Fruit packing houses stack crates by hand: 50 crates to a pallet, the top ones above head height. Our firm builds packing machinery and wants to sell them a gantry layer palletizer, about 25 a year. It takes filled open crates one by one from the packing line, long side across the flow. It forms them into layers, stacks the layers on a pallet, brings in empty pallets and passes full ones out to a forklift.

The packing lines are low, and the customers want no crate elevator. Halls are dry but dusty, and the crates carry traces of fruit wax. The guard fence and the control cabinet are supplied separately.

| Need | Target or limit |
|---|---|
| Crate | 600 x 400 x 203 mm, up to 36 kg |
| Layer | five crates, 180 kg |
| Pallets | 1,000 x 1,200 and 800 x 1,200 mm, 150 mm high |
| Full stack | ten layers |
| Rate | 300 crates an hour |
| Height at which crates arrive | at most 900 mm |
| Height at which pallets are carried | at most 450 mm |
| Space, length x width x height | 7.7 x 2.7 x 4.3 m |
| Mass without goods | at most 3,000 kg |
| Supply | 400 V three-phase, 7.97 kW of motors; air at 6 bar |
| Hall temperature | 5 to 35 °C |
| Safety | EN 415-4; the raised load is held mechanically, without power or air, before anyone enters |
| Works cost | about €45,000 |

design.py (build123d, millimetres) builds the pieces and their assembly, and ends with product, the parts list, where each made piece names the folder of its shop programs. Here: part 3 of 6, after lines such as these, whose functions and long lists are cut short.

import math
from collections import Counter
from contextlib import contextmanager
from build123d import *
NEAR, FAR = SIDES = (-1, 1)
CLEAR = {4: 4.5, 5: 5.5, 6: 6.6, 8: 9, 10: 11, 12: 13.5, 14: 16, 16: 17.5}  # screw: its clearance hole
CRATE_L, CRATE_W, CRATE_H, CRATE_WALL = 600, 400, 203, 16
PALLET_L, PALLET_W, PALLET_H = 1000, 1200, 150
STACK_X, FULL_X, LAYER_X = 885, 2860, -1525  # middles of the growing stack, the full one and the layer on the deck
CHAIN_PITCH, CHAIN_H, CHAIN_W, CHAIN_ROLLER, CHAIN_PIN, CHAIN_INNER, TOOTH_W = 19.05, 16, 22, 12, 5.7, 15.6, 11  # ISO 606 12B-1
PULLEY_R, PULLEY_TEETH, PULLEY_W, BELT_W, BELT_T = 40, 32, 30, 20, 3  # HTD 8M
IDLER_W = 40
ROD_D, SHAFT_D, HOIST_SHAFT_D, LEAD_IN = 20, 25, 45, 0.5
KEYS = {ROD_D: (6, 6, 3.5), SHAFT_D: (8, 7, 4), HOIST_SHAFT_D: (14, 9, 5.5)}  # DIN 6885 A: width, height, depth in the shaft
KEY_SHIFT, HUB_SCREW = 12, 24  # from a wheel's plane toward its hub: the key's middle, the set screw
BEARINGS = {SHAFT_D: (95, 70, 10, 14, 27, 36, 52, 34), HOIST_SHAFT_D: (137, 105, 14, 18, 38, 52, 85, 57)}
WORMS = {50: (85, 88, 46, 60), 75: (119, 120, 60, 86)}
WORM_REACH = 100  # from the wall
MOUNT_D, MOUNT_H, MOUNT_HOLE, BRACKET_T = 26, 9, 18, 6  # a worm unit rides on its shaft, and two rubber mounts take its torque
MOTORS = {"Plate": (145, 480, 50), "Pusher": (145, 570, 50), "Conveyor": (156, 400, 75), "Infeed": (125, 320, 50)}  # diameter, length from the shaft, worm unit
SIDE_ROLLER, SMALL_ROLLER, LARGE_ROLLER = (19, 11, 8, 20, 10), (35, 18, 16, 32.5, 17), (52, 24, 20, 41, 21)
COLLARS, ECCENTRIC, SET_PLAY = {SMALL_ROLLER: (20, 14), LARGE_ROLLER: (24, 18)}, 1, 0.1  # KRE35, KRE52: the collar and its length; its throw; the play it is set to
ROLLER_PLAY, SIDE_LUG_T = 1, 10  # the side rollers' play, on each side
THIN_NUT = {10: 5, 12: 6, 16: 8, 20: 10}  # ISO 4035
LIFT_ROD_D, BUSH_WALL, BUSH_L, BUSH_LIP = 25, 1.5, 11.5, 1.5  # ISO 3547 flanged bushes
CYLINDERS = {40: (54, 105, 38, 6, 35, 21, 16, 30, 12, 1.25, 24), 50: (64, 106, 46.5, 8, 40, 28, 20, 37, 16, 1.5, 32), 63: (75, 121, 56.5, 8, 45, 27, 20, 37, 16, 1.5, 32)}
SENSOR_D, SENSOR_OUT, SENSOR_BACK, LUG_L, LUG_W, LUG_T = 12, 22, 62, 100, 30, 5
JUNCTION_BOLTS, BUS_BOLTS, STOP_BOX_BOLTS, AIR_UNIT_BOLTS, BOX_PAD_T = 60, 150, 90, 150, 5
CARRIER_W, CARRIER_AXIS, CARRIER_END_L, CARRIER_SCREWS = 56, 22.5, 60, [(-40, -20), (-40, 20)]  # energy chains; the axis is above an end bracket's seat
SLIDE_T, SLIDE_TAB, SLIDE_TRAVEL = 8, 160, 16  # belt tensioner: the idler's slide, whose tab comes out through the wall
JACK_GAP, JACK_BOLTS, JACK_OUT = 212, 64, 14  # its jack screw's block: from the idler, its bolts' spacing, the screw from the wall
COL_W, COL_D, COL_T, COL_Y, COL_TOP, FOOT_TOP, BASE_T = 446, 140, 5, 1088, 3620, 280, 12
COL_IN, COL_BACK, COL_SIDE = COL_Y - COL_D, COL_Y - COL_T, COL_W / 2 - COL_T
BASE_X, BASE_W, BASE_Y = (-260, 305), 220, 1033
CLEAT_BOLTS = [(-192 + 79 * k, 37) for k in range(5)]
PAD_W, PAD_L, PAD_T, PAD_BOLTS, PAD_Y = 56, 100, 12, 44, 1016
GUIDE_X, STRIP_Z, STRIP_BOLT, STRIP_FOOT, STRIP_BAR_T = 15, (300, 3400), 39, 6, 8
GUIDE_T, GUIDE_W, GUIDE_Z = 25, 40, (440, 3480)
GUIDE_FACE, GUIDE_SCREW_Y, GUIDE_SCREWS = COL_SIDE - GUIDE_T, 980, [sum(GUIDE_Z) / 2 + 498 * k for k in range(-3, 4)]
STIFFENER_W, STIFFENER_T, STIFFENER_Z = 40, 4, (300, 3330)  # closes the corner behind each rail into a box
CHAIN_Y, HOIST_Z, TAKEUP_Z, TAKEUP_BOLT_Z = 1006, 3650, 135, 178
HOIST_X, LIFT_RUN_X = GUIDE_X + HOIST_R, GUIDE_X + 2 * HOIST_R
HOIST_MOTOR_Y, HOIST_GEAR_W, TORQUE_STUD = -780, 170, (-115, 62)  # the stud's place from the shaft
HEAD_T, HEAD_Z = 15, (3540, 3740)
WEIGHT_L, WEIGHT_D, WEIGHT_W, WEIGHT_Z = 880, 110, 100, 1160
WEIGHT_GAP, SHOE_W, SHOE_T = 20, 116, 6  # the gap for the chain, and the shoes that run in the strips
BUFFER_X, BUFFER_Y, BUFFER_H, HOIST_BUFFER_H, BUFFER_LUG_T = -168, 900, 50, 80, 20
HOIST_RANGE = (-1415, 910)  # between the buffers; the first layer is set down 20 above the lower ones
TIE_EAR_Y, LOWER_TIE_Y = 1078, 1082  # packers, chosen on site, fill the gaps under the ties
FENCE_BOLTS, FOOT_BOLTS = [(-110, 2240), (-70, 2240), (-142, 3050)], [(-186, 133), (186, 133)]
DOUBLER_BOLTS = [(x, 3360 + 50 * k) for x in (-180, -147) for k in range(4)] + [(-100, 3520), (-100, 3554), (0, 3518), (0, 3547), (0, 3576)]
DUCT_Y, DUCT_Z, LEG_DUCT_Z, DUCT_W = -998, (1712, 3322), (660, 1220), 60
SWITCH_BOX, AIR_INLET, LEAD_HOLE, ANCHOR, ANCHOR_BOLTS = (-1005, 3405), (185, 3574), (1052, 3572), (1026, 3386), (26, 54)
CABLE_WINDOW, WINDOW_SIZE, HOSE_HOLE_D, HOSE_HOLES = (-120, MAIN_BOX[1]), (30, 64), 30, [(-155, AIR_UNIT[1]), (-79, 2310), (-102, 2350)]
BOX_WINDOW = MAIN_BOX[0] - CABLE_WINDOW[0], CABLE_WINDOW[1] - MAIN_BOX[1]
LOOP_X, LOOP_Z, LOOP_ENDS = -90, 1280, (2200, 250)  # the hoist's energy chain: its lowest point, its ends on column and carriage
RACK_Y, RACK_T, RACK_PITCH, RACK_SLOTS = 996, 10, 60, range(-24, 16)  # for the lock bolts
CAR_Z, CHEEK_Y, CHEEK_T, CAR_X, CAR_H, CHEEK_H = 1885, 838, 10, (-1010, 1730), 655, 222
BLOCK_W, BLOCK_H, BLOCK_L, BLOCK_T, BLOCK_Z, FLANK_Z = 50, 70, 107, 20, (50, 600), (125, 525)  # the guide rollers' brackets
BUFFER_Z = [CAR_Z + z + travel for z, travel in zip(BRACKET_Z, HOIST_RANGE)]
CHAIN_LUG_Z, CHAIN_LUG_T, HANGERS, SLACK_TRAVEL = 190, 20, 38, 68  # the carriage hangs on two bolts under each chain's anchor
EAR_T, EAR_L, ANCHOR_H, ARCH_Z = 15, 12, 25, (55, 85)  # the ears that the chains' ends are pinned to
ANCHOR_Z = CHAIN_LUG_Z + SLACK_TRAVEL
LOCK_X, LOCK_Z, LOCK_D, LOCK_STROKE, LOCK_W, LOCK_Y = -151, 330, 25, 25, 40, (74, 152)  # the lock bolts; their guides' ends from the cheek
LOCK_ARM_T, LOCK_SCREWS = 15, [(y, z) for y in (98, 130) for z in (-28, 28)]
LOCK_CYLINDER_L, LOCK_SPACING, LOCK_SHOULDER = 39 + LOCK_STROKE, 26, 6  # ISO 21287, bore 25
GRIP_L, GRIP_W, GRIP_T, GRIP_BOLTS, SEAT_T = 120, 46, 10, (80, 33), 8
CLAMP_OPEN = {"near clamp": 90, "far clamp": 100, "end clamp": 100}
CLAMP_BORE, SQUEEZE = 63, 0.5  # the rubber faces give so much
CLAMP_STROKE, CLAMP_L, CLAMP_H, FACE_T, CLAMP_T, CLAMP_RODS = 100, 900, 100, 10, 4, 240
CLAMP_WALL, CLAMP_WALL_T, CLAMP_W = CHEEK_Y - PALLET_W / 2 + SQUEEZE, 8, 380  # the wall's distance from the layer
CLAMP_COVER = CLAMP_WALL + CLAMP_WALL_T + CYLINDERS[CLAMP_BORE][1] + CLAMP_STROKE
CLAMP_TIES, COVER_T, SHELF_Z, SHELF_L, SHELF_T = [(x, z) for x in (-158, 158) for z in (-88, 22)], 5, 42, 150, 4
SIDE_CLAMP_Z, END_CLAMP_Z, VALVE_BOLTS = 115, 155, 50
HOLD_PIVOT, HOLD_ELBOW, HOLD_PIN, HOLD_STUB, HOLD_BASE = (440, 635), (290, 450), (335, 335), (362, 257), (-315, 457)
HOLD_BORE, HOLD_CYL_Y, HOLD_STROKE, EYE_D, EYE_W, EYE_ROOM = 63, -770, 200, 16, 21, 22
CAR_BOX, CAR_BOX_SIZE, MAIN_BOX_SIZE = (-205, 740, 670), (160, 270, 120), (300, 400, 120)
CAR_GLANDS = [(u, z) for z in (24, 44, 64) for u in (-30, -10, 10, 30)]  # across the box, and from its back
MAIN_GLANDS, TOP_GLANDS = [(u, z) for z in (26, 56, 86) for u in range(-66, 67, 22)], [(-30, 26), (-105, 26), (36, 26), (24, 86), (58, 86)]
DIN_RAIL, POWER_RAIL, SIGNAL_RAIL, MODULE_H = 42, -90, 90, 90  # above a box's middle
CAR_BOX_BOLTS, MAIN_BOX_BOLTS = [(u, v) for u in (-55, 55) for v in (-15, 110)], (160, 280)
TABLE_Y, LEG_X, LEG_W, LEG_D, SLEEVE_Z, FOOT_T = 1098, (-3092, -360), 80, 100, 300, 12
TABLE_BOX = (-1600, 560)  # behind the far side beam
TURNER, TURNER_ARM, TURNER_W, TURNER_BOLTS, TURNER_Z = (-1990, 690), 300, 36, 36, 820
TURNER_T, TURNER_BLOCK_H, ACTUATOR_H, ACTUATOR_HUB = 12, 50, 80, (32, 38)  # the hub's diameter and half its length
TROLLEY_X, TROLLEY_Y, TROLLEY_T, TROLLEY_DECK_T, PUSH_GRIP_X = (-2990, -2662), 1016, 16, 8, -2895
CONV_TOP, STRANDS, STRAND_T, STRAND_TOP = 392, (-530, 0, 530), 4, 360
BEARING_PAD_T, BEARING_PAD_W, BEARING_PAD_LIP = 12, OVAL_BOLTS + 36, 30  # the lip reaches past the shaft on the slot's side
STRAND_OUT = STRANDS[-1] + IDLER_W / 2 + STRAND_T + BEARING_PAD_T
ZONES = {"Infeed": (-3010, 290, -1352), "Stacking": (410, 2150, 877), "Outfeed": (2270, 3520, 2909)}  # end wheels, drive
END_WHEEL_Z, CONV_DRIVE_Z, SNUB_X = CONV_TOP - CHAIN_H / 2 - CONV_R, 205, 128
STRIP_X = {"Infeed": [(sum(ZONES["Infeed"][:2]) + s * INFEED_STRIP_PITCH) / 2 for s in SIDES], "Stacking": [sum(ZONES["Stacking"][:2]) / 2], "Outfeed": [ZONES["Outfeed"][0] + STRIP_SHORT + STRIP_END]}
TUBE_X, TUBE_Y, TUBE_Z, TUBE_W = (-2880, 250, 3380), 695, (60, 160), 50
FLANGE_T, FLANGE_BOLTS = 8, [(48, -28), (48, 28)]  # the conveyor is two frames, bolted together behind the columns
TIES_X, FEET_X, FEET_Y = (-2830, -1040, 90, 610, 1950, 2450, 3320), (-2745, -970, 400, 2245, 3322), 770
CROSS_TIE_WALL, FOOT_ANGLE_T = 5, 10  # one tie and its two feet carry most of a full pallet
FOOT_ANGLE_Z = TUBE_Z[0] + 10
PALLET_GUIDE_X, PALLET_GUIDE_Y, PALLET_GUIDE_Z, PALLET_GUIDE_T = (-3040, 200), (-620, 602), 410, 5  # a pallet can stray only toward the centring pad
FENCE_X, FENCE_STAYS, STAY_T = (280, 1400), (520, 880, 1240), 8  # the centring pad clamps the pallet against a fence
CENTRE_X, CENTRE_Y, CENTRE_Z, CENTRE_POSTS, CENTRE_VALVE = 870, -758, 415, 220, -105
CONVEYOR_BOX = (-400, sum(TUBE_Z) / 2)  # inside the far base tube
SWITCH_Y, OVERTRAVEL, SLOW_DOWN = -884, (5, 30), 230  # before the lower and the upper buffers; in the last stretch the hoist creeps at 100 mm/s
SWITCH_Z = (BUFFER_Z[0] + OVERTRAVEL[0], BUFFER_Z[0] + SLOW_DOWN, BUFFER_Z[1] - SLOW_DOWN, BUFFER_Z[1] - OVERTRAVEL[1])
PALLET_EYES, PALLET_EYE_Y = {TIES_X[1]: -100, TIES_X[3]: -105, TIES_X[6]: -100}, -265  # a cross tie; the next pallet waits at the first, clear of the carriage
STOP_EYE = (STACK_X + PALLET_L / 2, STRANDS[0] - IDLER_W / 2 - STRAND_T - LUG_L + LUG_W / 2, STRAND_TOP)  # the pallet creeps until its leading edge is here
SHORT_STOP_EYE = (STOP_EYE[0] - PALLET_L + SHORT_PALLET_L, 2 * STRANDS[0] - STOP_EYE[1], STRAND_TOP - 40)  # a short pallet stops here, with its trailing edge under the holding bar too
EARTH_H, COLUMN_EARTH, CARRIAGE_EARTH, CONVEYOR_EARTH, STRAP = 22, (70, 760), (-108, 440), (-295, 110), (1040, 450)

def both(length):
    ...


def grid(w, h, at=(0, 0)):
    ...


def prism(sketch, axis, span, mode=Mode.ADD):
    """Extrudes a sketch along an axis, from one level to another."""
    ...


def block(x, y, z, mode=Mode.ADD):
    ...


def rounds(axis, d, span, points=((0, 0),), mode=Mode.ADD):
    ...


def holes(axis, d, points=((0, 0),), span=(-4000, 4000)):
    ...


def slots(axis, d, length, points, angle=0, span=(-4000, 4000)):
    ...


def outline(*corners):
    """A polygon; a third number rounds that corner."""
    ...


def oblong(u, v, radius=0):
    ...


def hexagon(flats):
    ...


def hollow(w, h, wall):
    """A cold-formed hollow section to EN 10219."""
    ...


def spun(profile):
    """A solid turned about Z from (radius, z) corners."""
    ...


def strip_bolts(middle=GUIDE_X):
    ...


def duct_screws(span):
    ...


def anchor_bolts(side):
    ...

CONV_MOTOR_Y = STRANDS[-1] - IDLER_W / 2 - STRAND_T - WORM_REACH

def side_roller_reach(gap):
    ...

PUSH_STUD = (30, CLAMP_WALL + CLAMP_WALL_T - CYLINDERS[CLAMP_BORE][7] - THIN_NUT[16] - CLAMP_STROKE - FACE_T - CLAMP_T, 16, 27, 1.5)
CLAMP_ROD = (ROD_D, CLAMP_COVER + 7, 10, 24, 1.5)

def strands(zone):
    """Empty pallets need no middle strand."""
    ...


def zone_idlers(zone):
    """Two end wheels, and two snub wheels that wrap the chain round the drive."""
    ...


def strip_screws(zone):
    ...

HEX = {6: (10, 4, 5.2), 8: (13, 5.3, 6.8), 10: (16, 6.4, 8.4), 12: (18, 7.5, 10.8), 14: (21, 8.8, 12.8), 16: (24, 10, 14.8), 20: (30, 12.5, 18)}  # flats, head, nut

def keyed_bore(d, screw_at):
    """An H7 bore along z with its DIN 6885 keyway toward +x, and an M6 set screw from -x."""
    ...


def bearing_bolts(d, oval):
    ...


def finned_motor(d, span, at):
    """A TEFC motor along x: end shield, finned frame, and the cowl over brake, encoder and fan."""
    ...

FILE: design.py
def motor_box(name):
    """The x, y and z spans of a motor's terminal box."""
    d, length, size = MOTORS[name]
    return (0.37 * length, 0.72 * length), (size - 0.88 * d, size - d / 4), both(0.7 * d)


def make_worm_motor(name):
    """A worm unit with its motor: hollow shaft along z, motor toward +x."""
    (d, length, size), (x, y, z) = MOTORS[name], motor_box(name)
    face, bolts, hub, w = WORMS[size]
    with BuildPart() as part:
        prism(outline((-w, -w, 30), (w, -w, 30), (w, face, 6), (-w, face, 6)), "Z", both(2 * hub - 16))
        rounds("Z", 2 * w - 24, both(2 * hub - 4))
        rounds("X", 64, (0, w + 40), [(size, 0)])
        rounds("X", 120, (w + 40, w + 52), [(size, 0)])
        finned_motor(d, (w + 52, length), (size, 0))
        prism(oblong(x, z, 10), "Y", y)
        holes("Z", 40.1)
        holes("Y", 8, grid(bolts, 0), (face - 18, face))
    return part.part


def worm_hub(name):
    return WORMS[MOTORS[name][2]][2]


def make_gear_hub(d, outside, half):
    with BuildPart() as part:
        rounds("Z", outside, (-half, half + 11))
        keyed_bore(d, half + 5)
    return part.part


def make_hoist_motor():
    """A helical-bevel unit with a frame 100 brake motor: hollow shaft along z, motor toward +x."""
    with BuildPart() as part:
        prism(outline((-100, -100, 50), (145, -100, 10), (145, 100, 10), (-100, 100, 50)), "Z", both(HOIST_GEAR_W))
        rounds("X", 160, (145, 165))
        finned_motor(196, (165, 585), (0, 0))
        prism(oblong((172, 282), both(110), 10), "Z", (-150, -60))  # terminal box
        holes("Z", 65.1)
        holes("Z", 16, [(-TORQUE_STUD[0], -TORQUE_STUD[1])], (HOIST_GEAR_W / 2 - 32, HOIST_GEAR_W / 2))
    return part.part


def hold_span():
    """From the holding cylinder's rear eye to its rod eye."""
    return Vector(HOLD_PIN) - Vector(HOLD_BASE)


REAR_EYE = CYLINDERS[HOLD_BORE][1] + HOLD_STROKE + 32  # behind the front face


def make_cylinder(bore, stroke, eye=False):
    """ISO 15552: the front face on z = 0, the rod toward +z, the ports toward +y."""
    cap, fixed, spacing, screw, collar, collar_h, rod, *_ = CYLINDERS[bore]
    length = fixed + stroke
    with BuildPart() as part:
        for span in ((-33, 0), (-length, 33 - length)):
            prism(oblong(both(cap), both(cap), 5), "Z", span)
        with BuildSketch(Plane.XY.offset(-33)):
            RectangleRounded(cap - 3, cap - 3, 7)
            with PolarLocations(cap / 2 - 1.5, 4):
                Rectangle(6, 5, mode=Mode.SUBTRACT)  # slots for the reed switches
        extrude(amount=66 - length)
        for z in (-55, 55 - length):
            block((-cap / 2, 5 - cap / 2), both(5), (z - 14, z + 14))  # reed switches
        rounds("Z", collar, (-length - 4, collar_h))
        holes("Z", bore, span=(33 - length, -33))
        holes("Z", rod + 0.2, span=(-34, collar_h))
        if eye:
            prism(oblong(both(cap), both(cap), 5), "Z", (-length - 11, -length))  # ISO 15552 MP6
            prism(outline((-22, -length), (22, -length), (22, -REAR_EYE - 22, 21), (-22, -REAR_EYE - 22, 21)), "X", both(EYE_W))
            holes("X", EYE_D, [(0, -REAR_EYE)])
        else:
            holes("Z", screw, grid(spacing, spacing), (-18, 0))
        rounds("Y", 14, (cap / 2, cap / 2 + 12), [(0, -16), (0, 16 - length)])  # flow controls
    return part.part


def make_piston_rod(bore, stroke, eye=False):
    """Drawn fully in."""
    _, fixed, _, _, _, _, rod, shoulder, thread, _, thread_l = CYLINDERS[bore]
    back = 33 - fixed - stroke
    with BuildPart() as part:
        rounds("Z", bore - 0.2, (back, back + fixed - 66))
        rounds("Z", rod, (back, shoulder))
        rounds("Z", thread, (shoulder, shoulder + thread_l))
        if eye:
            reach = hold_span().length - REAR_EYE - stroke
            prism(hexagon(HEX[thread][0]), "Z", (shoulder, shoulder + THIN_NUT[thread]))
            rounds("Z", 20, (shoulder, reach - 12))
            rounds("X", 38, both(EYE_W), [(0, reach)])
            holes("X", EYE_D, [(0, reach)])
    return part.part


def make_lock_cylinder():
    """ISO 21287: the front face on z = 0, the rod toward +z, the port toward +y."""
    with BuildPart() as part:
        prism(oblong(both(LOCK_W - 0.5), both(LOCK_W - 0.5), 4), "Z", (-LOCK_CYLINDER_L, 0))
        holes("Z", 25, span=(10 - LOCK_CYLINDER_L, -10))
        holes("Z", 10.2, span=(-11, 0))
        holes("Z", CLEAR[4], grid(LOCK_SPACING, LOCK_SPACING))
        rounds("Y", 10, (LOCK_W / 2 - 1, LOCK_W / 2 + 12), [(0, -8)])  # push-in fitting
    return part.part


def make_lock_piston():
    with BuildPart() as part:
        rounds("Z", 24.8, (10 - LOCK_CYLINDER_L, -10 - LOCK_STROKE))
        rounds("Z", 10, (-10 - LOCK_STROKE, LOCK_SHOULDER))
        rounds("Z", 8, (LOCK_SHOULDER, LOCK_SHOULDER + 16))
    return part.part


def make_turner_actuator():
    with BuildPart() as part:
        prism(oblong(both(64), both(64), 14), "Z", (-ACTUATOR_H, 0))
        holes("Z", ACTUATOR_HUB[0] + 0.1)
        holes("Z", CLEAR[6], grid(TURNER_BOLTS, TURNER_BOLTS))
    return part.part


def make_track_roller(size):
    d, width, stud, length, _ = size
    with BuildPart() as part:
        add(spun([(0, -length), (stud / 2, -length), (stud / 2, 0), (0.38 * d, 0), (0.38 * d, 1), (d / 2, 1), (d / 2, width), (d / 2 - 1, width + 1), (0, width + 1)]))
        prism(hexagon(min(stud / 2, 8)), "Z", (width - 5, width + 1), Mode.SUBTRACT)
    return part.part


def make_eccentric_roller(size):
    collar, length = COLLARS[size]
    with BuildPart() as part:
        add(make_track_roller(size))
        rounds("Z", collar - 0.04, (-length, 0), [(-ECCENTRIC, 0)])
    return part.part


def make_bush(d):
    bore, r, lip = d / 2 + 0.04, d / 2 + BUSH_WALL + 0.025, BUSH_LIP  # 0.05 tight in its H7 hole
    return spun([(bore, lip), (d / 2 + 5, lip), (d / 2 + 5, 0), (r, 0), (r, lip - BUSH_L + 0.5), (r - 0.5, lip - BUSH_L), (bore, lip - BUSH_L)])


def make_buffer(size, thread, length):
    return spun([(0, -length), (thread / 2, -length), (thread / 2, 0), (size / 2, 0), (size / 2, size, size / 10), (0, size)])


def make_levelling_foot():
    with BuildPart() as part:
        prism(oblong(both(130), both(130), 8), "Z", (0, 8))
        prism(hexagon(24), "Z", (8, 24))
        rounds("Z", 16, (24, 180))
        holes("Z", 14, [(45, 45), (-45, -45)])
    return part.part


def make_sensor():
    """M12 barrel with its plug; it looks toward +z."""
    return spun([(0, SENSOR_OUT), (SENSOR_D / 2, SENSOR_OUT), (SENSOR_D / 2, -28), (7.5, -28), (7.5, -52), (4, -SENSOR_BACK), (0, -SENSOR_BACK)])


def make_side_photocell():
    """It looks toward +x."""
    with BuildPart() as part:
        add(make_sensor())
        rounds("Z", 10, (SENSOR_OUT, SENSOR_OUT + 12))
        holes("X", 7, [(0, SENSOR_OUT + 6)], (3, 6))
    return part.part


def make_tube_plug(w, h, wall):
    inside = lambda off, radius: oblong(both(w - 2 * (wall + off)), both(h - 2 * (wall + off)), radius)
    with BuildPart() as part:
        prism(oblong(both(w), both(h), 2 * wall), "Z", (0, 5))
        prism(hollow(w - 2 * wall - 4, h - 2 * wall - 4, 2), "Z", (-15, 0))
        for z in (-5, -10, -15):
            prism(inside(0, 4) - inside(3, 3), "Z", (z, z + 1.5))  # barbs, as bent in the tube
    return part.part


def make_energy_chain_end():
    """Its seat is z = 0, and the links leave at x = 0 toward +x."""
    with BuildPart() as part:
        prism(outline((-CARRIER_END_L, 0), (0, 0), (0, 38), (-30, 38, 10), (-CARRIER_END_L, 14)), "Y", both(CARRIER_W))
        block((-CARRIER_END_L, 0), both(CARRIER_W - 8), (4, 38), Mode.SUBTRACT)
        holes("Z", CLEAR[4], CARRIER_SCREWS)
    return part.part

def make_earth_boss():
    with BuildPart() as part:
        rounds("Z", 25, (0, EARTH_H - 7))
        rounds("Z", 16, (0, EARTH_H - 5))
        prism(hexagon(13), "Z", (0, EARTH_H))
    return part.part


def make_valve():
    with BuildPart() as part:
        block(both(76), both(32), (0, 26))
        block(both(136), both(22), (2, 30))  # two solenoids
        block(both(76), both(32), (26, 30), Mode.SUBTRACT)
        rounds("Z", 12, (26, 40), grid(22, 0))
        holes("Z", CLEAR[4], grid(VALVE_BOLTS, 0))
    return part.part


def make_box(size, screws, rails, below, above=(), window=None):
    """An enclosure on its back, open toward +z, with DIN rails and cable glands."""
    w, h, d = size
    with BuildPart() as part:
        prism(oblong(both(w), both(h), 6), "Z", (0, d - 12))
        prism(oblong(both(w - 6), both(h - 6), 3), "Z", (3, d), Mode.SUBTRACT)
        rounds("Z", 16, (0, d - 12), grid(w - 18, h - 18))
        holes("Z", 4, grid(w - 18, h - 18), (d - 28, d))
        holes("Z", CLEAR[5], screws)
        for v in rails:
            block(both(w - 40), (v - 17.5, v + 17.5), (3, 10))  # EN 60715 top-hat rail
            holes("Z", 4, module_screws(size, v), (2, 10))
        for s, glands in zip(SIDES, (below, above)):
            if glands:
                rounds("Y", 19, (s * h / 2, s * (h / 2 + 15)), glands)
                holes("Y", 13, glands, (s * (h / 2 - 3), s * h))
        if window:
            slots("Z", *WINDOW_SIZE, [window], 0, (0, 3))
    return part.part


def make_carriage_box():
    return make_box(CAR_BOX_SIZE, CAR_BOX_BOLTS, [DIN_RAIL], CAR_GLANDS)


def make_terminal_box():
    return make_box(MAIN_BOX_SIZE, grid(*MAIN_BOX_BOLTS), [POWER_RAIL, SIGNAL_RAIL], MAIN_GLANDS, TOP_GLANDS, BOX_WINDOW)


def module_screws(size, v=0):
    return grid(size[0] - 66, 0, (0, v))


def make_box_lid(size):
    w, h, _ = size
    with BuildPart() as part:
        prism(oblong(both(w), both(h), 6), "Z", (0, 12))
        prism(oblong(both(w - 36), both(h - 6), 3), "Z", (0, 9), Mode.SUBTRACT)
        holes("Z", CLEAR[4], grid(w - 18, h - 18))
        holes("Z", 8, grid(w - 18, h - 18), (7, 12))
    return part.part


def make_rail_module(size):
    """Fills the rail of a box of that size."""
    w = size[0] - 80
    with BuildPart() as part:
        block(both(w + 28), both(70), (0, 6))
        block(both(w), both(MODULE_H), (6, 60))
        with Locations((0, 0, 57)), GridLocations(10, 0, w // 10 - 1, 1):
            Box(1, MODULE_H, 6, mode=Mode.SUBTRACT)
        holes("Z", CLEAR[4], module_screws(size))
    return part.part


def make_duct(span, w, h, over=()):
    """Trunking along y with its lid on, and key holes over its screws; its back is drilled where it lies over other screws' tips."""
    points = [(0, v) for v in duct_screws(span)]
    with BuildPart() as part:
        prism(Pos(0, h / 2) * hollow(w, h, 2), "Y", span)
        holes("Z", CLEAR[5], points)
        holes("Z", 10, points, (h / 2, h))
        if over:
            holes("Z", 10, over, (0, h / 2))
    return part.part


def make_column_duct():
    return make_duct(DUCT_Z, DUCT_W, DUCT_W, [(DUCT_Y + GUIDE_SCREW_Y, z) for z in GUIDE_SCREWS if DUCT_Z[0] < z < DUCT_Z[1]])


def make_junction_box(bolts):
    with BuildPart() as part:
        prism(oblong(both(50), both(bolts + 16), 5), "Z", (0, 4))
        prism(oblong(both(50), both(bolts - 14), 5), "Z", (4, 26))
        holes("Z", CLEAR[4], grid(0, bolts))
    return part.part


def make_stop_button():
    with BuildPart() as part:
        prism(oblong(both(68), both(106), 6), "Z", (0, 4))
        prism(oblong(both(68), both(68), 6), "Z", (4, 54))
        add(spun([(0, 54), (14, 54), (14, 72), (20, 72), (20, 86, 6), (0, 86)]))
        holes("Z", CLEAR[4], grid(0, STOP_BOX_BOLTS))
    return part.part


def make_air_unit():
    """The air goes in at +x and out at -x."""
    with BuildPart() as part:
        block(both(170), both(40), (0, 4))
        block(both(130), both(56), (4, 60))
        rounds("Y", 44, (-130, 75), [(5, 32)])  # filter bowl and regulator
        rounds("Y", 26, (0, 60), [(45, 32), (-35, 32)])  # shut-off and dump valves
        rounds("Z", 40, (60, 76), [(5, 0)])  # gauge
        holes("Z", CLEAR[4], grid(AIR_UNIT_BOLTS, 0))
    return part.part


def make_air_manifold():
    with BuildPart() as part:
        block(both(76), both(32), (0, 26))
        holes("Z", CLEAR[4], grid(VALVE_BOLTS, 0))
    return part.part


def make_grommet():
    r = HOSE_HOLE_D / 2
    return spun([(r - 3, -COL_T - 3), (r - 0.5, -COL_T - 3), (r + 1, -COL_T), (r, -COL_T), (r, 0), (r + 3, 0), (r + 3, 3, 2), (r - 3, 3)])


def make_edge_trim():
    """Lines the cable window, through the terminal box's back and the column."""
    (d, length), through = WINDOW_SIZE, (-COL_T - 2, 5)
    with BuildPart() as part:
        for width, span in ((d, through), (d + 2, (through[0], -COL_T)), (d + 2, (3, through[1]))):
            with BuildSketch(mode=Mode.PRIVATE) as sketch:
                SlotCenterToCenter(length, width)
            prism(sketch.sketch, "Z", span)
        slots("Z", d - 4, length, [(0, 0)])
    return part.part


def make_air_inlet():
    with BuildPart() as part:
        add(spun([(0, -13), (6, -13), (6, 0), (8, 0), (8, 85), (0, 85)]))
        prism(hexagon(19), "Z", (0, 8))
        rounds("Y", 26, (-40, 13), [(0, 85)])
        holes("Z", 7, span=(-13, 85))
        holes("Y", 10, [(0, 85)], (-40, 6))
    return part.part


def make_crate():
    with BuildPart() as part:
        block(both(CRATE_L), both(CRATE_W), (0, CRATE_H))
        chamfer(part.edges().filter_by(Axis.Z), 6)
        block(both(CRATE_L - 2 * CRATE_WALL), both(CRATE_W - 2 * CRATE_WALL), (6, CRATE_H), Mode.SUBTRACT)
        block(both(CRATE_L), both(130), (CRATE_H - 72, CRATE_H - 32), Mode.SUBTRACT)  # hand holes
    return part.part


def make_cartons():
    """The four cartons in a crate."""
    with BuildPart() as part:
        block(both(CRATE_L - 2 * CRATE_WALL - 1), both(CRATE_W - 2 * CRATE_WALL - 1), (6, CRATE_H - 3))
        block(both(8), both(CRATE_W), (CRATE_H - 80, CRATE_H), Mode.SUBTRACT)
        block(both(CRATE_L), both(8), (CRATE_H - 80, CRATE_H), Mode.SUBTRACT)
    return part.part


def make_pallet():
    board, rows = 18, (0, *both(PALLET_W - 140))
    with BuildPart() as part:
        with Locations((0, 0, PALLET_H - board / 2)), GridLocations((PALLET_L - 120) / 6, 0, 7, 1):
            Box(120, PALLET_W, board)
        for y in rows:
            block(both(PALLET_L), (y - 70, y + 70), (PALLET_H - 2 * board, PALLET_H - board))
        for x in (0, *both(PALLET_L - 120)):
            block((x - 60, x + 60), both(PALLET_W), (0, 22))
            for y in rows:
                block((x - 60, x + 60), (y - 70, y + 70), (22, PALLET_H - 2 * board))
    return part.part


# Fitting up: each copy's place, body and joins, in the order of assembly.
# Bolts are 8.8; every bolt, set screw and stud that has no lock nut goes in with medium threadlocker.

X, Y, Z = Vector(1, 0, 0), Vector(0, 1, 0), Vector(0, 0, 1)
PLACES, BODIES, JOINS, GROUPS, STEPS, BODY, FRAME = {}, {"frame": []}, [], [], [[]], ["frame"], [Location()]
JOINTS, COUPLES, DRIVES, STOPS = [], [], [], []
ROLES = {}  # for the wiring: the copy of a sensor, valve or cylinder that does a job


def aim(at, way, x=None):
    """The place whose z axis points that way."""
    return Location(Plane(at, x_dir=x, z_dir=way))


def turned(side, at=(0, 0, 0)):
    return Pos(at) * Rot(0, 0, 0 if side == FAR else 180)


def flipped(side, at=(0, 0, 0)):
    return Pos(at) * Rot(0 if side == FAR else 180, 0, 0)


def spot(at):
    return [round(v, 3) for v in (FRAME[-1] * Pos(at)).position]


def heading(way):
    return [round(a - b, 3) for a, b in zip(spot(way), spot((0, 0, 0)))]


def copy(piece, place, body=None):
    PLACES.setdefault(piece, []).append(FRAME[-1] * place)
    name = f"{piece}-{len(PLACES[piece])}"
    BODIES.setdefault(body or BODY[-1], []).append(name)
    return name


def put(names, way, travel):
    """A step of the order; way is the side that they come from, or a list of moves from their place outward."""
    way_in = {"path": [heading(move) for move in way]} if isinstance(way, list) else {"from": heading(way), "travel": travel}
    STEPS[-1].append({"put": list(names), **(way_in if STEPS[-1] else {})})
    return names


def fit_all(piece, places, way=Z, travel=150, body=None, **joins):
    names = put([copy(piece, place, body) for place in places], way, travel)
    JOINS.extend([name, other, kind] for kind, others in joins.items() for other in others for name in names)
    return names


def fit(piece, place=Location(), way=Z, travel=150, body=None, **joins):
    return fit_all(piece, [place], way, travel, body, **joins)[0]


def thread_on(piece, place):
    STEPS[-1].append({"put": [name := copy(piece, place)], "in_place": "threaded"})
    return name


def screws(piece, points, way, nut=None, body=None, clear=2, then=()):
    """Screws whose heads bear at the points and look that way. nut: the grip; clear, then: the way out of a tight place, the nuts' if there are any."""
    d, length = map(int, piece.rpartition("M")[2].split("x"))
    route = lambda way, travel: ([way * travel, *then] if then else way, travel)
    fit_all(piece, [aim(p, way) for p in points], *((way, length + 2) if nut else route(way, length + clear)), body)
    if nut:
        fit_all(f"Nut M{d}", [aim(Vector(p) - way * nut, -way) for p in points], *route(-way, length - nut + clear), body)


@contextmanager
def within(frame=Location(), body=None):
    FRAME.append(FRAME[-1] * frame)
    BODY.append(body or BODY[-1])
    yield
    FRAME.pop()
    BODY.pop()


@contextmanager
def group(name, way=Z, travel=300, body=None):
    """What is built aside, and then goes in as one."""
    STEPS.append([])
    with within(body=body):
        yield
    GROUPS.append({"group": name, "steps": STEPS.pop()})
    put(["@" + name], way, travel)


def joint(name, kind, at, axis, span=None, **more):
    """The body of that name moves on the present one."""
    JOINTS.append({"name": name, "type": kind, "on": BODY[-1], "moves": name, "at": spot(at), "axis": heading(axis), **({"range": list(span)} if span else {}), **more})


def drive(name, by, rated, peak, speed, brake=False):
    DRIVES.append({"joint": name, "by": list(by), "rated": rated, "peak": peak, "speed": speed, "brake": brake})


def couple(follows, driver, between, belt, **more):
    COUPLES.append({"follows": follows, "drive": driver, "between": list(between), "belt": belt, **more})


def stop(name, at, *between):
    STOPS.append({"joint": name, "at": at, "between": list(between)})


def lock(place, d, level, body=None):
    """A hub's set screw."""
    with within(place):
        screws("Set screw M6x6", [(-d / 2 - 6, 0, level)], -X, body=body)


def key(piece, d, level):
    fit(f"{piece} {KEYS[d][0]}", Pos(d / 2 - KEYS[d][2], 0, level), X, 20)


def wheel(piece, d, level, side, shift=KEY_SHIFT, screw=HUB_SCREW):
    """A keyed wheel goes on from that end of a shaft, hub first."""
    key("Key", d, level - side * shift)
    name = fit(piece, place := aim((0, 0, level), Z * -side, X), Z * side, 700)
    lock(place, d, screw)
    return name


def gear_motor(name, d, level, side, axis, motor, on, locked=True):
    """A hollow-shaft gear motor goes on from that end of a shaft."""
    key("Long key", d, level)
    hub = aim((0, 0, level), Z * side, X)
    parts = put([copy(name + " motor", aim((0, 0, level), axis, motor), on), copy(name + " motor hub", hub)], Z * side, 400)
    if locked:
        lock(hub, d, worm_hub(name) + 5)
    return parts


def bearing(kind, place, body, on=None, travel=60, way=Z):
    """A flange bearing slides onto the shaft of that body."""
    with within(place):
        put([copy(kind + " bearing", Location(), on), copy(kind + " bearing ring", Location(), body)], way, travel)
        lock(Location(), SHAFT_D, BEARINGS[SHAFT_D][5] - 4.5, body)


def bolt_bearing(kind, place, bolt, nut=None, then=()):
    with within(place):
        for p in bearing_bolts(SHAFT_D, kind != "Square"):
            screws(bolt, [(*p, BEARINGS[SHAFT_D][3])], Z, nut, then=then)


def inner_bearings(level, bolts, on):
    """Two oval units go onto a belt shaft before its pulleys, nose first; bolts: the line of their bolts. Gives their seats."""
    seats = [aim((0, 0, s * level), Z * -s, bolts * -s) for s in SIDES]
    for seat in seats:
        bearing("Black", seat, BODY[-1], on, 400, -Z)
    return seats


def rubber_mounts(points, way):
    """They are worked into their holes, and bolted to a worm unit's foot at the points."""
    high = 2 * MOUNT_H + BRACKET_T
    fit_all("Rubber mount", [aim(p, way) for p in points], way, high + 2)
    screws("Bolt M8x40", [Vector(p) + way * high for p in points], way)


def bracket_screws(place, size=50):
    face, bolts = WORMS[size][:2]
    with within(place):
        rubber_mounts([(x, face, WORM_REACH) for x in both(bolts)], Y)


def track_rollers(points, way, wall):
    """The nut is held behind the wall, and the stud is turned into it by its socket."""
    for p in points:
        fit("Nut M16x1.5", aim(Vector(p) - way * wall, -way, X), -Z, 100)
        fit("Small roller", aim(p, way), way, 40)


def eccentric_roller(size, at, way, off, along, then=()):
    """Its collar is turned in the hole until the roller is just off the track, and the nut locks it. along: the way the track runs; then: the nut's way out."""
    piece, nut, wall = ("Large roller", "Thin nut M20x1.5", BLOCK_T) if size == LARGE_ROLLER else ("Under roller", "Nut M16x1.5", TROLLEY_T)
    throw = off * SET_PLAY + along * math.sqrt(ECCENTRIC ** 2 - SET_PLAY ** 2)
    fit(piece, aim(Vector(at) + throw, way, throw), way, size[3] + 5)
    fit(nut, aim(Vector(at) + throw - way * wall, -way, along), [way * (wall - size[3] - 2), *then])


def side_lugs(piece, points, side, gap, host):
    """Welds them on, and gives the places of their rollers."""
    fit_all(piece, places := [turned(side, p) for p in points], Y * side, 100, weld=[host])
    return [place * Pos(0, side_roller_reach(gap), 0) for place in places]


def side_rollers(places):
    fit_all("Side roller", places, Z, 22)
    fit_all("Nut M8", [place * aim((0, 0, -SIDE_LUG_T), -Z, X) for place in places], -Z, 12)


def earth(at, way, host):
    fit("Earth boss", aim(at, way), way, 30, weld=[host])


def lug(at, look, toward, host, way):
    """Welds on a sensor's lug, and gives its place."""
    fit("Sensor lug", place := aim(at, look, toward), way, 30, weld=[host])
    return place


def sensor(role, piece, place, deeper=0, turn=0):
    """It is set by its thread, and locked."""
    with within(place):
        ROLES[role] = fit(piece, Pos(0, 0, deeper) * Rot(0, 0, turn), -Z, 64)
        fit("Thin nut M12x1", travel=SENSOR_OUT + deeper + 14)


def energy_chain_end(place, screw="Cap screw M4x8"):
    with within(place):
        fit("Energy chain end", travel=40)
        screws(screw, [(*p, 4) for p in CARRIER_SCREWS], Z, clear=40)


def belt_idler(axis, x, wall, t, belt_y, z, s, jack, locks):
    """An idler on its slide, and the screw that pushes it; jack: the side that this comes from; locks: the slide's further bolts."""
    name, face = f"{hand(s)} {axis.lower()} idler", s * (wall + t)
    fit("Idler slide", aim((x, s * wall, z), Z * (s * jack), X * jack), Y * -s, 150)
    screws("Bolt M8x16", [(x + u, face, z + v) for u, v in locks], Y * s)
    fit(axis + " idler spacer", aim((x, s * (wall - SLIDE_T), z), Y * -s), Y * -s, 100)
    place = aim((x, s * belt_y, z), Y)
    _, pulley = put([copy("Idler bearing", place), copy("Idler pulley", place, name)], Y * -s, 100)
    grip = wall + t - belt_y + PULLEY_W / 2
    screws(f"Bolt M12x{round(grip + 20, -1):.0f}", [(x, face, z)], Y * s, grip, clear=50)
    with group(name + " jack", Y * s, 100):
        fit(axis + " jack block", turned(s, (x + jack * JACK_GAP, face, z)))
        screws("Bolt M8x70", [(x + jack * (SLIDE_TAB + 70), face + s * JACK_OUT, z)], X * jack)
        fit("Nut M8", aim((x + jack * (JACK_GAP - 10), face + s * JACK_OUT, z), X * -jack), X * -jack, 50)
    screws(f"Cap screw M5x{25 + t}", [(u, face + s * 25, v) for u, v in grid(0, JACK_BOLTS, (x + jack * JACK_GAP, z))], Y * s)
    joint(name, "hinge", place.position, Y)
    return pulley


def belt_clamp(x, y, z, body):
    """Its screws draw up on the belt's back; the teeth carry the pull."""
    inward = Y * -math.copysign(1, y)
    name = fit("Belt clamp", Pos(x, y, z - PULLEY_R), [inward * 70, Z * 30, X * 150], body=body)
    screws("Cap screw M6x20", [(u, v, z - PULLEY_R + GRIP_T) for u, v in grid(*GRIP_BOLTS, (x, y))], Z, body=body, then=[inward * 100])
    return name


def cylinder(name, place, out, rod_body, way, travel, body=None):
    parts = put([copy(name + " cylinder", place, body), copy(name + " piston", place * Pos(0, 0, out), rod_body)], way, travel)
    ROLES[rod_body] = parts[0]
    return parts


def valve(role, place, piece="Valve"):
    with within(place):
        ROLES[role] = fit(piece, travel=40)
        screws("Cap screw M4x30", [(*p, 26) for p in grid(VALVE_BOLTS, 0)], Z)


def hand(side):
    return "near" if side == NEAR else "far"


JUNCTIONS = (aim((-COL_W / 2, *SWITCH_BOX), -X, -Y), aim((TABLE_BOX[0], TABLE_Y + BOX_PAD_T, TABLE_BOX[1]), Y, Z),
             aim((CONVEYOR_BOX[0], TUBE_Y - TUBE_W / 2 - BOX_PAD_T, CONVEYOR_BOX[1]), -Y, Z))


def conveyor_bracket(zone):
    return aim((ZONES[zone][2], STRANDS[-1] - IDLER_W / 2 - STRAND_T, CONV_DRIVE_Z), -Y, X)


def fit_conveyor_frame(half):
    """The first or the second of its two frames, MAG welded like all the steelwork. Gives its sensors."""
    own, tubes, eyes = lambda x: (x > TUBE_X[1]) == half, {}, []
    ties = {x: fit("Cross tie", Pos(x, 0, TUBE_Z[1] - 25)) for x in filter(own, TIES_X)}
    for s in SIDES:
        tubes[s] = fit("Base tube", Pos(TUBE_X[half] + half * FLANGE_T, s * TUBE_Y, sum(TUBE_Z) / 2), Y * s, weld=ties.values())
        fit("Tube flange", turned(s, (TUBE_X[1] + SIDES[half] * FLANGE_T / 2, s * TUBE_Y, sum(TUBE_Z) / 2)), weld=[tubes[s]])
        fit_all("Foot bracket", [turned(s, (x, s * (TUBE_Y + TUBE_W / 2), FOOT_ANGLE_Z)) for x in filter(own, FEET_X)], Y * s, weld=[tubes[s]])
    for zone in (zone for zone in ZONES if own(ZONES[zone][2])):
        x0, x1, shaft_x = ZONES[zone]
        for y in strands(zone):
            sides = fit_all(zone + " side", [Pos(0, y + u, 0) for u in both(IDLER_W + STRAND_T)], weld=[tie for x, tie in ties.items() if x0 < x < x1])
            fit(zone + " top", Pos(0, y, STRAND_TOP), weld=sides)
            s = SIDES[y > 0]
            fit("Bearing pad", Pos(shaft_x, y + s * (IDLER_W / 2 + STRAND_T + BEARING_PAD_T / 2), CONV_DRIVE_Z), Y * s, 50, weld=[sides[y > 0]])
            if (zone, y) == ("Stacking", STRANDS[0]):
                eyes.append(("pallet in place", "Side photocell", lug(STOP_EYE, Z, Y, sides[0], Z), 18))
                eyes.append(("short pallet in place", "Photocell", lug(SHORT_STOP_EYE, Z, -Y, sides[1], Y)))
        fit("Conveyor bracket", conveyor_bracket(zone), -Y, weld=sides[:1])
    for x in filter(own, PALLET_EYES):
        eyes.append((f"pallet at {x}", "Photocell", lug((x + PALLET_EYES[x], PALLET_EYE_Y, TUBE_Z[1] + LUG_T), Z, X * -PALLET_EYES[x], ties[x], Z)))
    if half:
        posts = fit_all("Centring post", [Pos(CENTRE_X + u, -TUBE_Y - TUBE_W / 2 - 15, 0) for u in both(CENTRE_POSTS)], -Y, weld=[tubes[NEAR]])
        fit("Centring plate", Pos(CENTRE_X, CENTRE_Y, CENTRE_Z), -Y, weld=posts)
        stays = fit_all("Fence stay", [Pos(x, 0, 0) for x in FENCE_STAYS], weld=[tubes[FAR]])
        fit("Pallet fence", Pos(0, PALLET_W / 2, PALLET_GUIDE_Z), weld=stays)
    else:
        for s, y in zip(SIDES, PALLET_GUIDE_Y):
            stays = [fit("Guide stay", turned(s, (x, y, 0)), weld=[tie]) for x, tie in ties.items()]
            fit("Pallet guide", flipped(s, (0, y, PALLET_GUIDE_Z)), weld=stays)
        earth((CONVEYOR_EARTH[0], TUBE_Y + TUBE_W / 2, CONVEYOR_EARTH[1]), Y, tubes[FAR])
        fit("Box pad", JUNCTIONS[2], -Y, 30, weld=[tubes[FAR]])
    return eyes


def fit_conveyor():
    pad = STRAND_OUT - STRANDS[-1]
    eyes = []
    for half, name in enumerate(("infeed frame", "stacking frame")):
        with group(name, X):
            eyes += fit_conveyor_frame(half)
    screws("Bolt M10x30", [(TUBE_X[1] - FLANGE_T, s * (TUBE_Y + y), sum(TUBE_Z) / 2 + z) for s in SIDES for y, z in FLANGE_BOLTS], -X, 2 * FLANGE_T)
    feet = [(x, s * FEET_Y) for x in FEET_X for s in SIDES]
    for k, (x, y) in enumerate(feet):
        with group(f"foot {k + 1}", -Z, 120):
            fit("Levelling foot", Pos(x, y, 0))
            fit("Nut M16", aim((x, y, FOOT_ANGLE_Z), -Z))
    fit_all("Nut M16", [Pos(x, y, FOOT_ANGLE_Z + FOOT_ANGLE_T) for x, y in feet])
    for zone, (_, _, x) in ZONES.items():
        name = zone.lower() + " zone"
        fit_all(zone + " wear strip", [Pos(u, y, STRAND_TOP) for u in STRIP_X[zone] for y in strands(zone)])
        screws("Sunk screw M6x25", [(u, y, CONV_TOP - CHAIN_H) for u in strip_screws(zone) for y in strands(zone)], Z)
        for (u, v), way in zip(zone_idlers(zone), (Z, Z, -Z, -Z)):
            fit_all("Conveyor idler", [aim((u, y, v), Y) for y in strands(zone)], way)
            screws("Bolt M16x70", [(u, y - IDLER_W / 2 - STRAND_T, v) for y in strands(zone)], -Y, IDLER_W + 2 * STRAND_T)
        with group(name + " shaft", -Z, 200, name), within(aim((x, 0, CONV_DRIVE_Z), Y, Z)):
            fit("Conveyor shaft")
            for y in strands(zone)[-2::-1]:
                wheel("Conveyor sprocket", SHAFT_D, y, NEAR, 0, HUB_SCREW / 2)
                if y == 0:  # a third bearing takes the middle strand's pull
                    bearing("Green", aim((0, 0, -pad), -Z, Y), name, "frame", 700)
            away = 1 if zone == "Stacking" else -1
            motor = gear_motor("Conveyor", SHAFT_D, CONV_MOTOR_Y, FAR, Z * -away, Y * away, "frame")
            wheel("Conveyor sprocket", SHAFT_D, STRANDS[-1], FAR, 0, HUB_SCREW / 2)
        for s in SIDES:
            bearing("Green", place := aim((x, s * STRAND_OUT, CONV_DRIVE_Z), Y * s, X * -s), name)
            bolt_bearing("Green", place, "Bolt M10x25")
        if 0 in strands(zone):
            bolt_bearing("Green", aim((x, -pad, CONV_DRIVE_Z), -Y, X), "Bolt M10x25")
        bracket_screws(conveyor_bracket(zone), MOTORS["Conveyor"][2])
        for y in strands(zone):
            thread_on(zone + " chain", Pos(0, y, 0))
        joint(name, "hinge", (x, 0, CONV_DRIVE_Z), Y)
        drive(name, motor, 216, 350, 210)  # ten layers of 180 kg ask 164 N m
    with within(aim((CENTRE_X, CENTRE_Y, CENTRE_Z), Y, Z)):
        parts = cylinder("Centring", Location(), 0, "centring", -Z, 100)
        screws("Cap screw M6x20", [(*p, 8) for p in grid(*[CYLINDERS[40][2]] * 2)], Z)
    with within(Pos(CENTRE_X, CENTRE_Y + CYLINDERS[40][7], CENTRE_Z), "centring"):
        fit("Thin nut M12x1.25", aim((0, 0, 0), Y), Y, 40)
        fit("Centring pad", Pos(0, THIN_NUT[12], 0), Y, 40)
    valve("centring valve", aim((CENTRE_X, CENTRE_Y, CENTRE_Z + CENTRE_VALVE), -Y, X))
    joint("centring", "slide", (CENTRE_X, CENTRE_Y, CENTRE_Z), Y, (0, CLAMP_STROKE))
    drive("centring", parts, 630, 754, 150)
    for eye in eyes:
        sensor(*eye)


def fit_column(s):
    side, out = hand(s).title(), Y * s
    buffers = [(1, BUFFER_Z[0] - HOIST_BUFFER_H, Z), (s, BUFFER_Z[1] + HOIST_BUFFER_H, -Z)]  # on the table's side (1) or the pallet's; height; way
    corners = lambda y, span: [aim((u * COL_SIDE, s * y, sum(span) / 2), Z * (u * s), X * u) for u in SIDES]
    with group(hand(s) + " column weldment"):
        shell = fit(side + " column", Pos(0, s * COL_Y, 0))
        foot = fit(side + " column foot", Pos(0, s * COL_Y, 0), -Z, weld=[shell])
        fit("Tie nut bar", Pos(0, s * (COL_BACK - 6), 0), -out, weld=[shell])
        boxes = fit_all("Column stiffener", corners(COL_IN + GUIDE_W, STIFFENER_Z), -out, weld=[shell])
        fit("Lock rack", turned(s, (LOCK_X, s * RACK_Y, 0)), -out, weld=boxes[:1])
        fit("Tie ear", Pos(0, s * (TIE_EAR_Y - 5), 0), -X, weld=[shell])
        earth((-COL_W / 2, s * STRAP[0], STRAP[1]), -X, shell)
        if s == FAR:
            earth((COLUMN_EARTH[0], COL_Y, COLUMN_EARTH[1]), Y, shell)
        fit_all("Column pad", [Pos(u, s * PAD_Y, COL_TOP - PAD_T) for u in both(2 * COL_SIDE - PAD_W)], weld=[shell])
        head = fit("Head plate", Pos(0, s * (COL_IN - HEAD_T / 2), 0), -out, weld=[shell])
        for (u, z, way), host in zip(buffers, (boxes[0], head)):
            fit("Buffer lug", aim(Vector(u * BUFFER_X, s * BUFFER_Y, z) - way * (BUFFER_LUG_T / 2), Z * (s * u), X * u), -out, weld=[shell, host])
        with group(hand(s) + " base", -Z, 100):
            base = fit("Base plate", Pos(0, s * BASE_Y, 0), weld=[foot])
            fit("Base cleat", Pos(0, s * (COL_BACK - 5), 0), weld=[base])
        switches = [lug((COL_W / 2, SWITCH_Y, z), -X, -Y, shell, X) for z in SWITCH_Z if s == NEAR]
    for u, place in zip(SIDES, corners(COL_IN, GUIDE_Z)):
        fit("Guide rail", place, -out)
        screws("Sunk screw M5x30", [(u * GUIDE_FACE, s * GUIDE_SCREW_Y, z) for z in GUIDE_SCREWS], X * -u, clear=200)
    fit("Column doubler", Pos(0, s * (COL_BACK - 4), 0), [X * 100, Z * 400])
    fit("Cable anchor", flipped(s, (-COL_SIDE, s * ANCHOR[0], ANCHOR[1])), [X * 120, -out * 200])
    screws("Bolt M6x12", [(-COL_W / 2, s * y, z) for y, z in anchor_bolts(s)], -X)
    for piece in ("Left weight strip", "Right weight strip"):
        fit(piece, turned(-s, (GUIDE_X, s * COL_BACK, 0)), -out)
    fit("Strip bar", turned(-s, (GUIDE_X, s * (COL_BACK - STRIP_FOOT), 0)), -out)
    screws("Bolt M8x18", [(x, s * COL_Y, z) for x, z in strip_bolts()], out)  # their tips stay inside the bar
    screws("Bolt M8x16", [(x, s * COL_Y, z) for x, z in DOUBLER_BOLTS + CLEAT_BOLTS], out)
    screws("Bolt M8x12", [(x, s * COL_Y, z) for x, z in FOOT_BOLTS + (FENCE_BOLTS if s == NEAR else [])], out)
    if s == FAR:
        energy_chain_end(aim((LOOP_X, COL_BACK, LOOP_ENDS[0]), -Y, -Z))
    with group(hand(s) + " take-up", -out, 200):
        plate = fit("Takeup plate", Pos(0, s * (COL_BACK - 5), 0))
        fit("Takeup axle", aim((HOIST_X, s * (COL_BACK - 10), TAKEUP_Z), -out), -out, weld=[plate])
        place = aim((HOIST_X, s * CHAIN_Y, TAKEUP_Z), Y)
        put([copy("Takeup bearing", place), copy("Takeup sprocket", place, hand(s) + " take-up")], -out, 50)
        screws("Bolt M16x60", [(HOIST_X, s * (CHAIN_Y - IDLER_W / 2), TAKEUP_Z)], -out)
    screws("Bolt M10x16", [(GUIDE_X + u, s * COL_Y, TAKEUP_BOLT_Z) for u in both(2 * STRIP_BOLT)], out)
    joint(hand(s) + " take-up", "hinge", place.position, Y)
    with group(hand(s) + " weight", Z, 2700, hand(s) + " weight"), within(Pos(GUIDE_X, s * CHAIN_Y, WEIGHT_Z)):
        slabs = fit_all("Weight slab", [Pos(u, 0, 0) for u in both((WEIGHT_W + WEIGHT_GAP) / 2)])
        for u in SIDES:
            fit("Weight filler", Pos(0, u * (WEIGHT_D / 2 - 20), 0), Y * u, weld=slabs)
        fit_all("Weight shoe", [Pos(0, s * (WEIGHT_D + SHOE_T) / 2, z) for z in (70, WEIGHT_L - 70)], out, weld=slabs)
        fit("Weight jaw", Pos(0, 0, WEIGHT_L), weld=slabs)
    joint(hand(s) + " weight", "slide", (GUIDE_X, s * CHAIN_Y, WEIGHT_Z), Z, (-HOIST_RANGE[1], -HOIST_RANGE[0]))
    for u, z, way in buffers:
        fit("Hoist buffer", aim((u * BUFFER_X, s * BUFFER_Y, z), way), way, 50)
    for z, place in zip(SWITCH_Z, switches):
        sensor(f"hoist at {z}", "Proximity switch", place, 6)


CLAMPS = {"near clamp": turned(NEAR, (STACK_X, SQUEEZE - PALLET_W / 2, SIDE_CLAMP_Z)), "far clamp": turned(FAR, (STACK_X, PALLET_W / 2 - SQUEEZE, SIDE_CLAMP_Z)),
          "end clamp": Pos(STACK_X + PALLET_L / 2 - SQUEEZE, 0, END_CLAMP_Z) * Rot(0, 0, -90)}


def fit_clamp(name):
    fit_all("Bush", [aim((u, CLAMP_WALL, 0), -Y) for u in both(CLAMP_RODS)], -Y, 20, press=[f"Clamp wall-{list(CLAMPS).index(name) + 1}"])
    parts = cylinder("Clamp", aim((0, CLAMP_WALL + CLAMP_WALL_T, 0), -Y, -X), CLAMP_OPEN[name], name, Y, 400)
    screws("Cap screw M8x25", [(u, CLAMP_WALL, v) for u, v in grid(*[CYLINDERS[CLAMP_BORE][2]] * 2)], -Y, clear=150)
    fit("Thin nut M16x1.5", aim((0, FACE_T + CLAMP_T + PUSH_STUD[1], 0), Y), -Y, 150, name)
    with group(name + " bar", -Y, 260, name):
        bar = fit("Clamp bar", Pos(0, FACE_T, 0))
        fit("Push stud", aim((0, FACE_T + CLAMP_T, 0), Y), Y, weld=[bar])
        fit_all("Clamp rod", [aim((u, FACE_T + CLAMP_T + CLAMP_ROD[1], 0), -Y) for u in both(CLAMP_RODS)], Y)
        screws("Bolt M10x25", [(u, FACE_T, 0) for u in both(CLAMP_RODS)], -Y)
        fit("Clamp face", way=-Y, glue=[bar])
    with group(name + " cover", Y, 200), within(Pos(0, CLAMP_COVER, 0)):
        cover = fit("Clamp cover")
        fit("Valve shelf", Pos(0, 0, SHELF_Z), -Y, weld=[cover])
        fit_all("Bush", [aim((u, 0, 0), -Y) for u in both(CLAMP_RODS)], -Y, 20, press=[cover])
        valve(name + " valve", Pos(0, -40, SHELF_Z + SHELF_T))
    screws("Bolt M8x20", [(u, CLAMP_COVER + COVER_T, v) for u, v in CLAMP_TIES], Y)
    joint(name, "slide", (0, CLAMP_WALL, 0), Y, (CLAMP_OPEN[name] - CLAMP_STROKE, CLAMP_OPEN[name]))
    drive(name, parts, 1560, 1710 if name == "near clamp" else 1870, 150)


def fit_hanger(s, eye):
    """The carriage's end of a lift chain."""
    sensor(hand(s) + " slack", "Proximity switch", eye)
    with within(Pos(LIFT_RUN_X, s * CHAIN_Y, 0)):
        fit("Chain anchor", Pos(0, 0, ANCHOR_Z), Y * s)
        screws("Bolt M10x120", [(x, 0, CHAIN_LUG_Z - CHAIN_LUG_T) for x in both(HANGERS)], -Z)
        fit_all("Thin nut M10", [aim((x, 0, ANCHOR_Z + ANCHOR_H), Z, Y) for x in both(HANGERS)], Z, 40)

def fit_lock(s):
    name, out = hand(s) + " lock", Y * s
    with within(Pos(LOCK_X, s * CHEEK_Y, LOCK_Z)):
        with group(name, out, 160), within(turned(s)):
            parts = cylinder("Lock", aim((0, LOCK_Y[0], 0), Y, -X), 0, name, -Y, 100)
            fit("Lock bolt", aim((0, LOCK_Y[1], 0), -Y), Y, 30, name)
            fit("Lock guide", way=Y, travel=100)
            screws("Cap screw M4x75", [(x, LOCK_Y[0] - LOCK_CYLINDER_L, z) for x, z in grid(LOCK_SPACING, LOCK_SPACING)], -Y)
        screws("Bolt M10x55", [(LOCK_W / 2, s * y, z) for y, z in LOCK_SCREWS], X)
        joint(name, "slide", out * LOCK_Y[1], out, (0, LOCK_STROKE))
    drive(name, parts, 220, 270, 150)


def fit_box(name, place, size, points, modules, window=None):
    with within(place):
        fit(name, travel=150)
        screws("Cap screw M5x8", [(*p, 3) for p in points], Z)
        if window:
            fit("Edge trim", Pos(*window), travel=20)
        for module, v in modules.items():
            fit(module, Pos(0, v, 10))
            screws("Cap screw M4x12", [(*p, 16) for p in module_screws(size, v)], Z)
        fit(name + " lid", Pos(0, 0, size[2] - 12), travel=30)
        screws("Cap screw M4x20", [(*p, size[2] - 5) for p in grid(size[0] - 18, size[1] - 18)], Z)
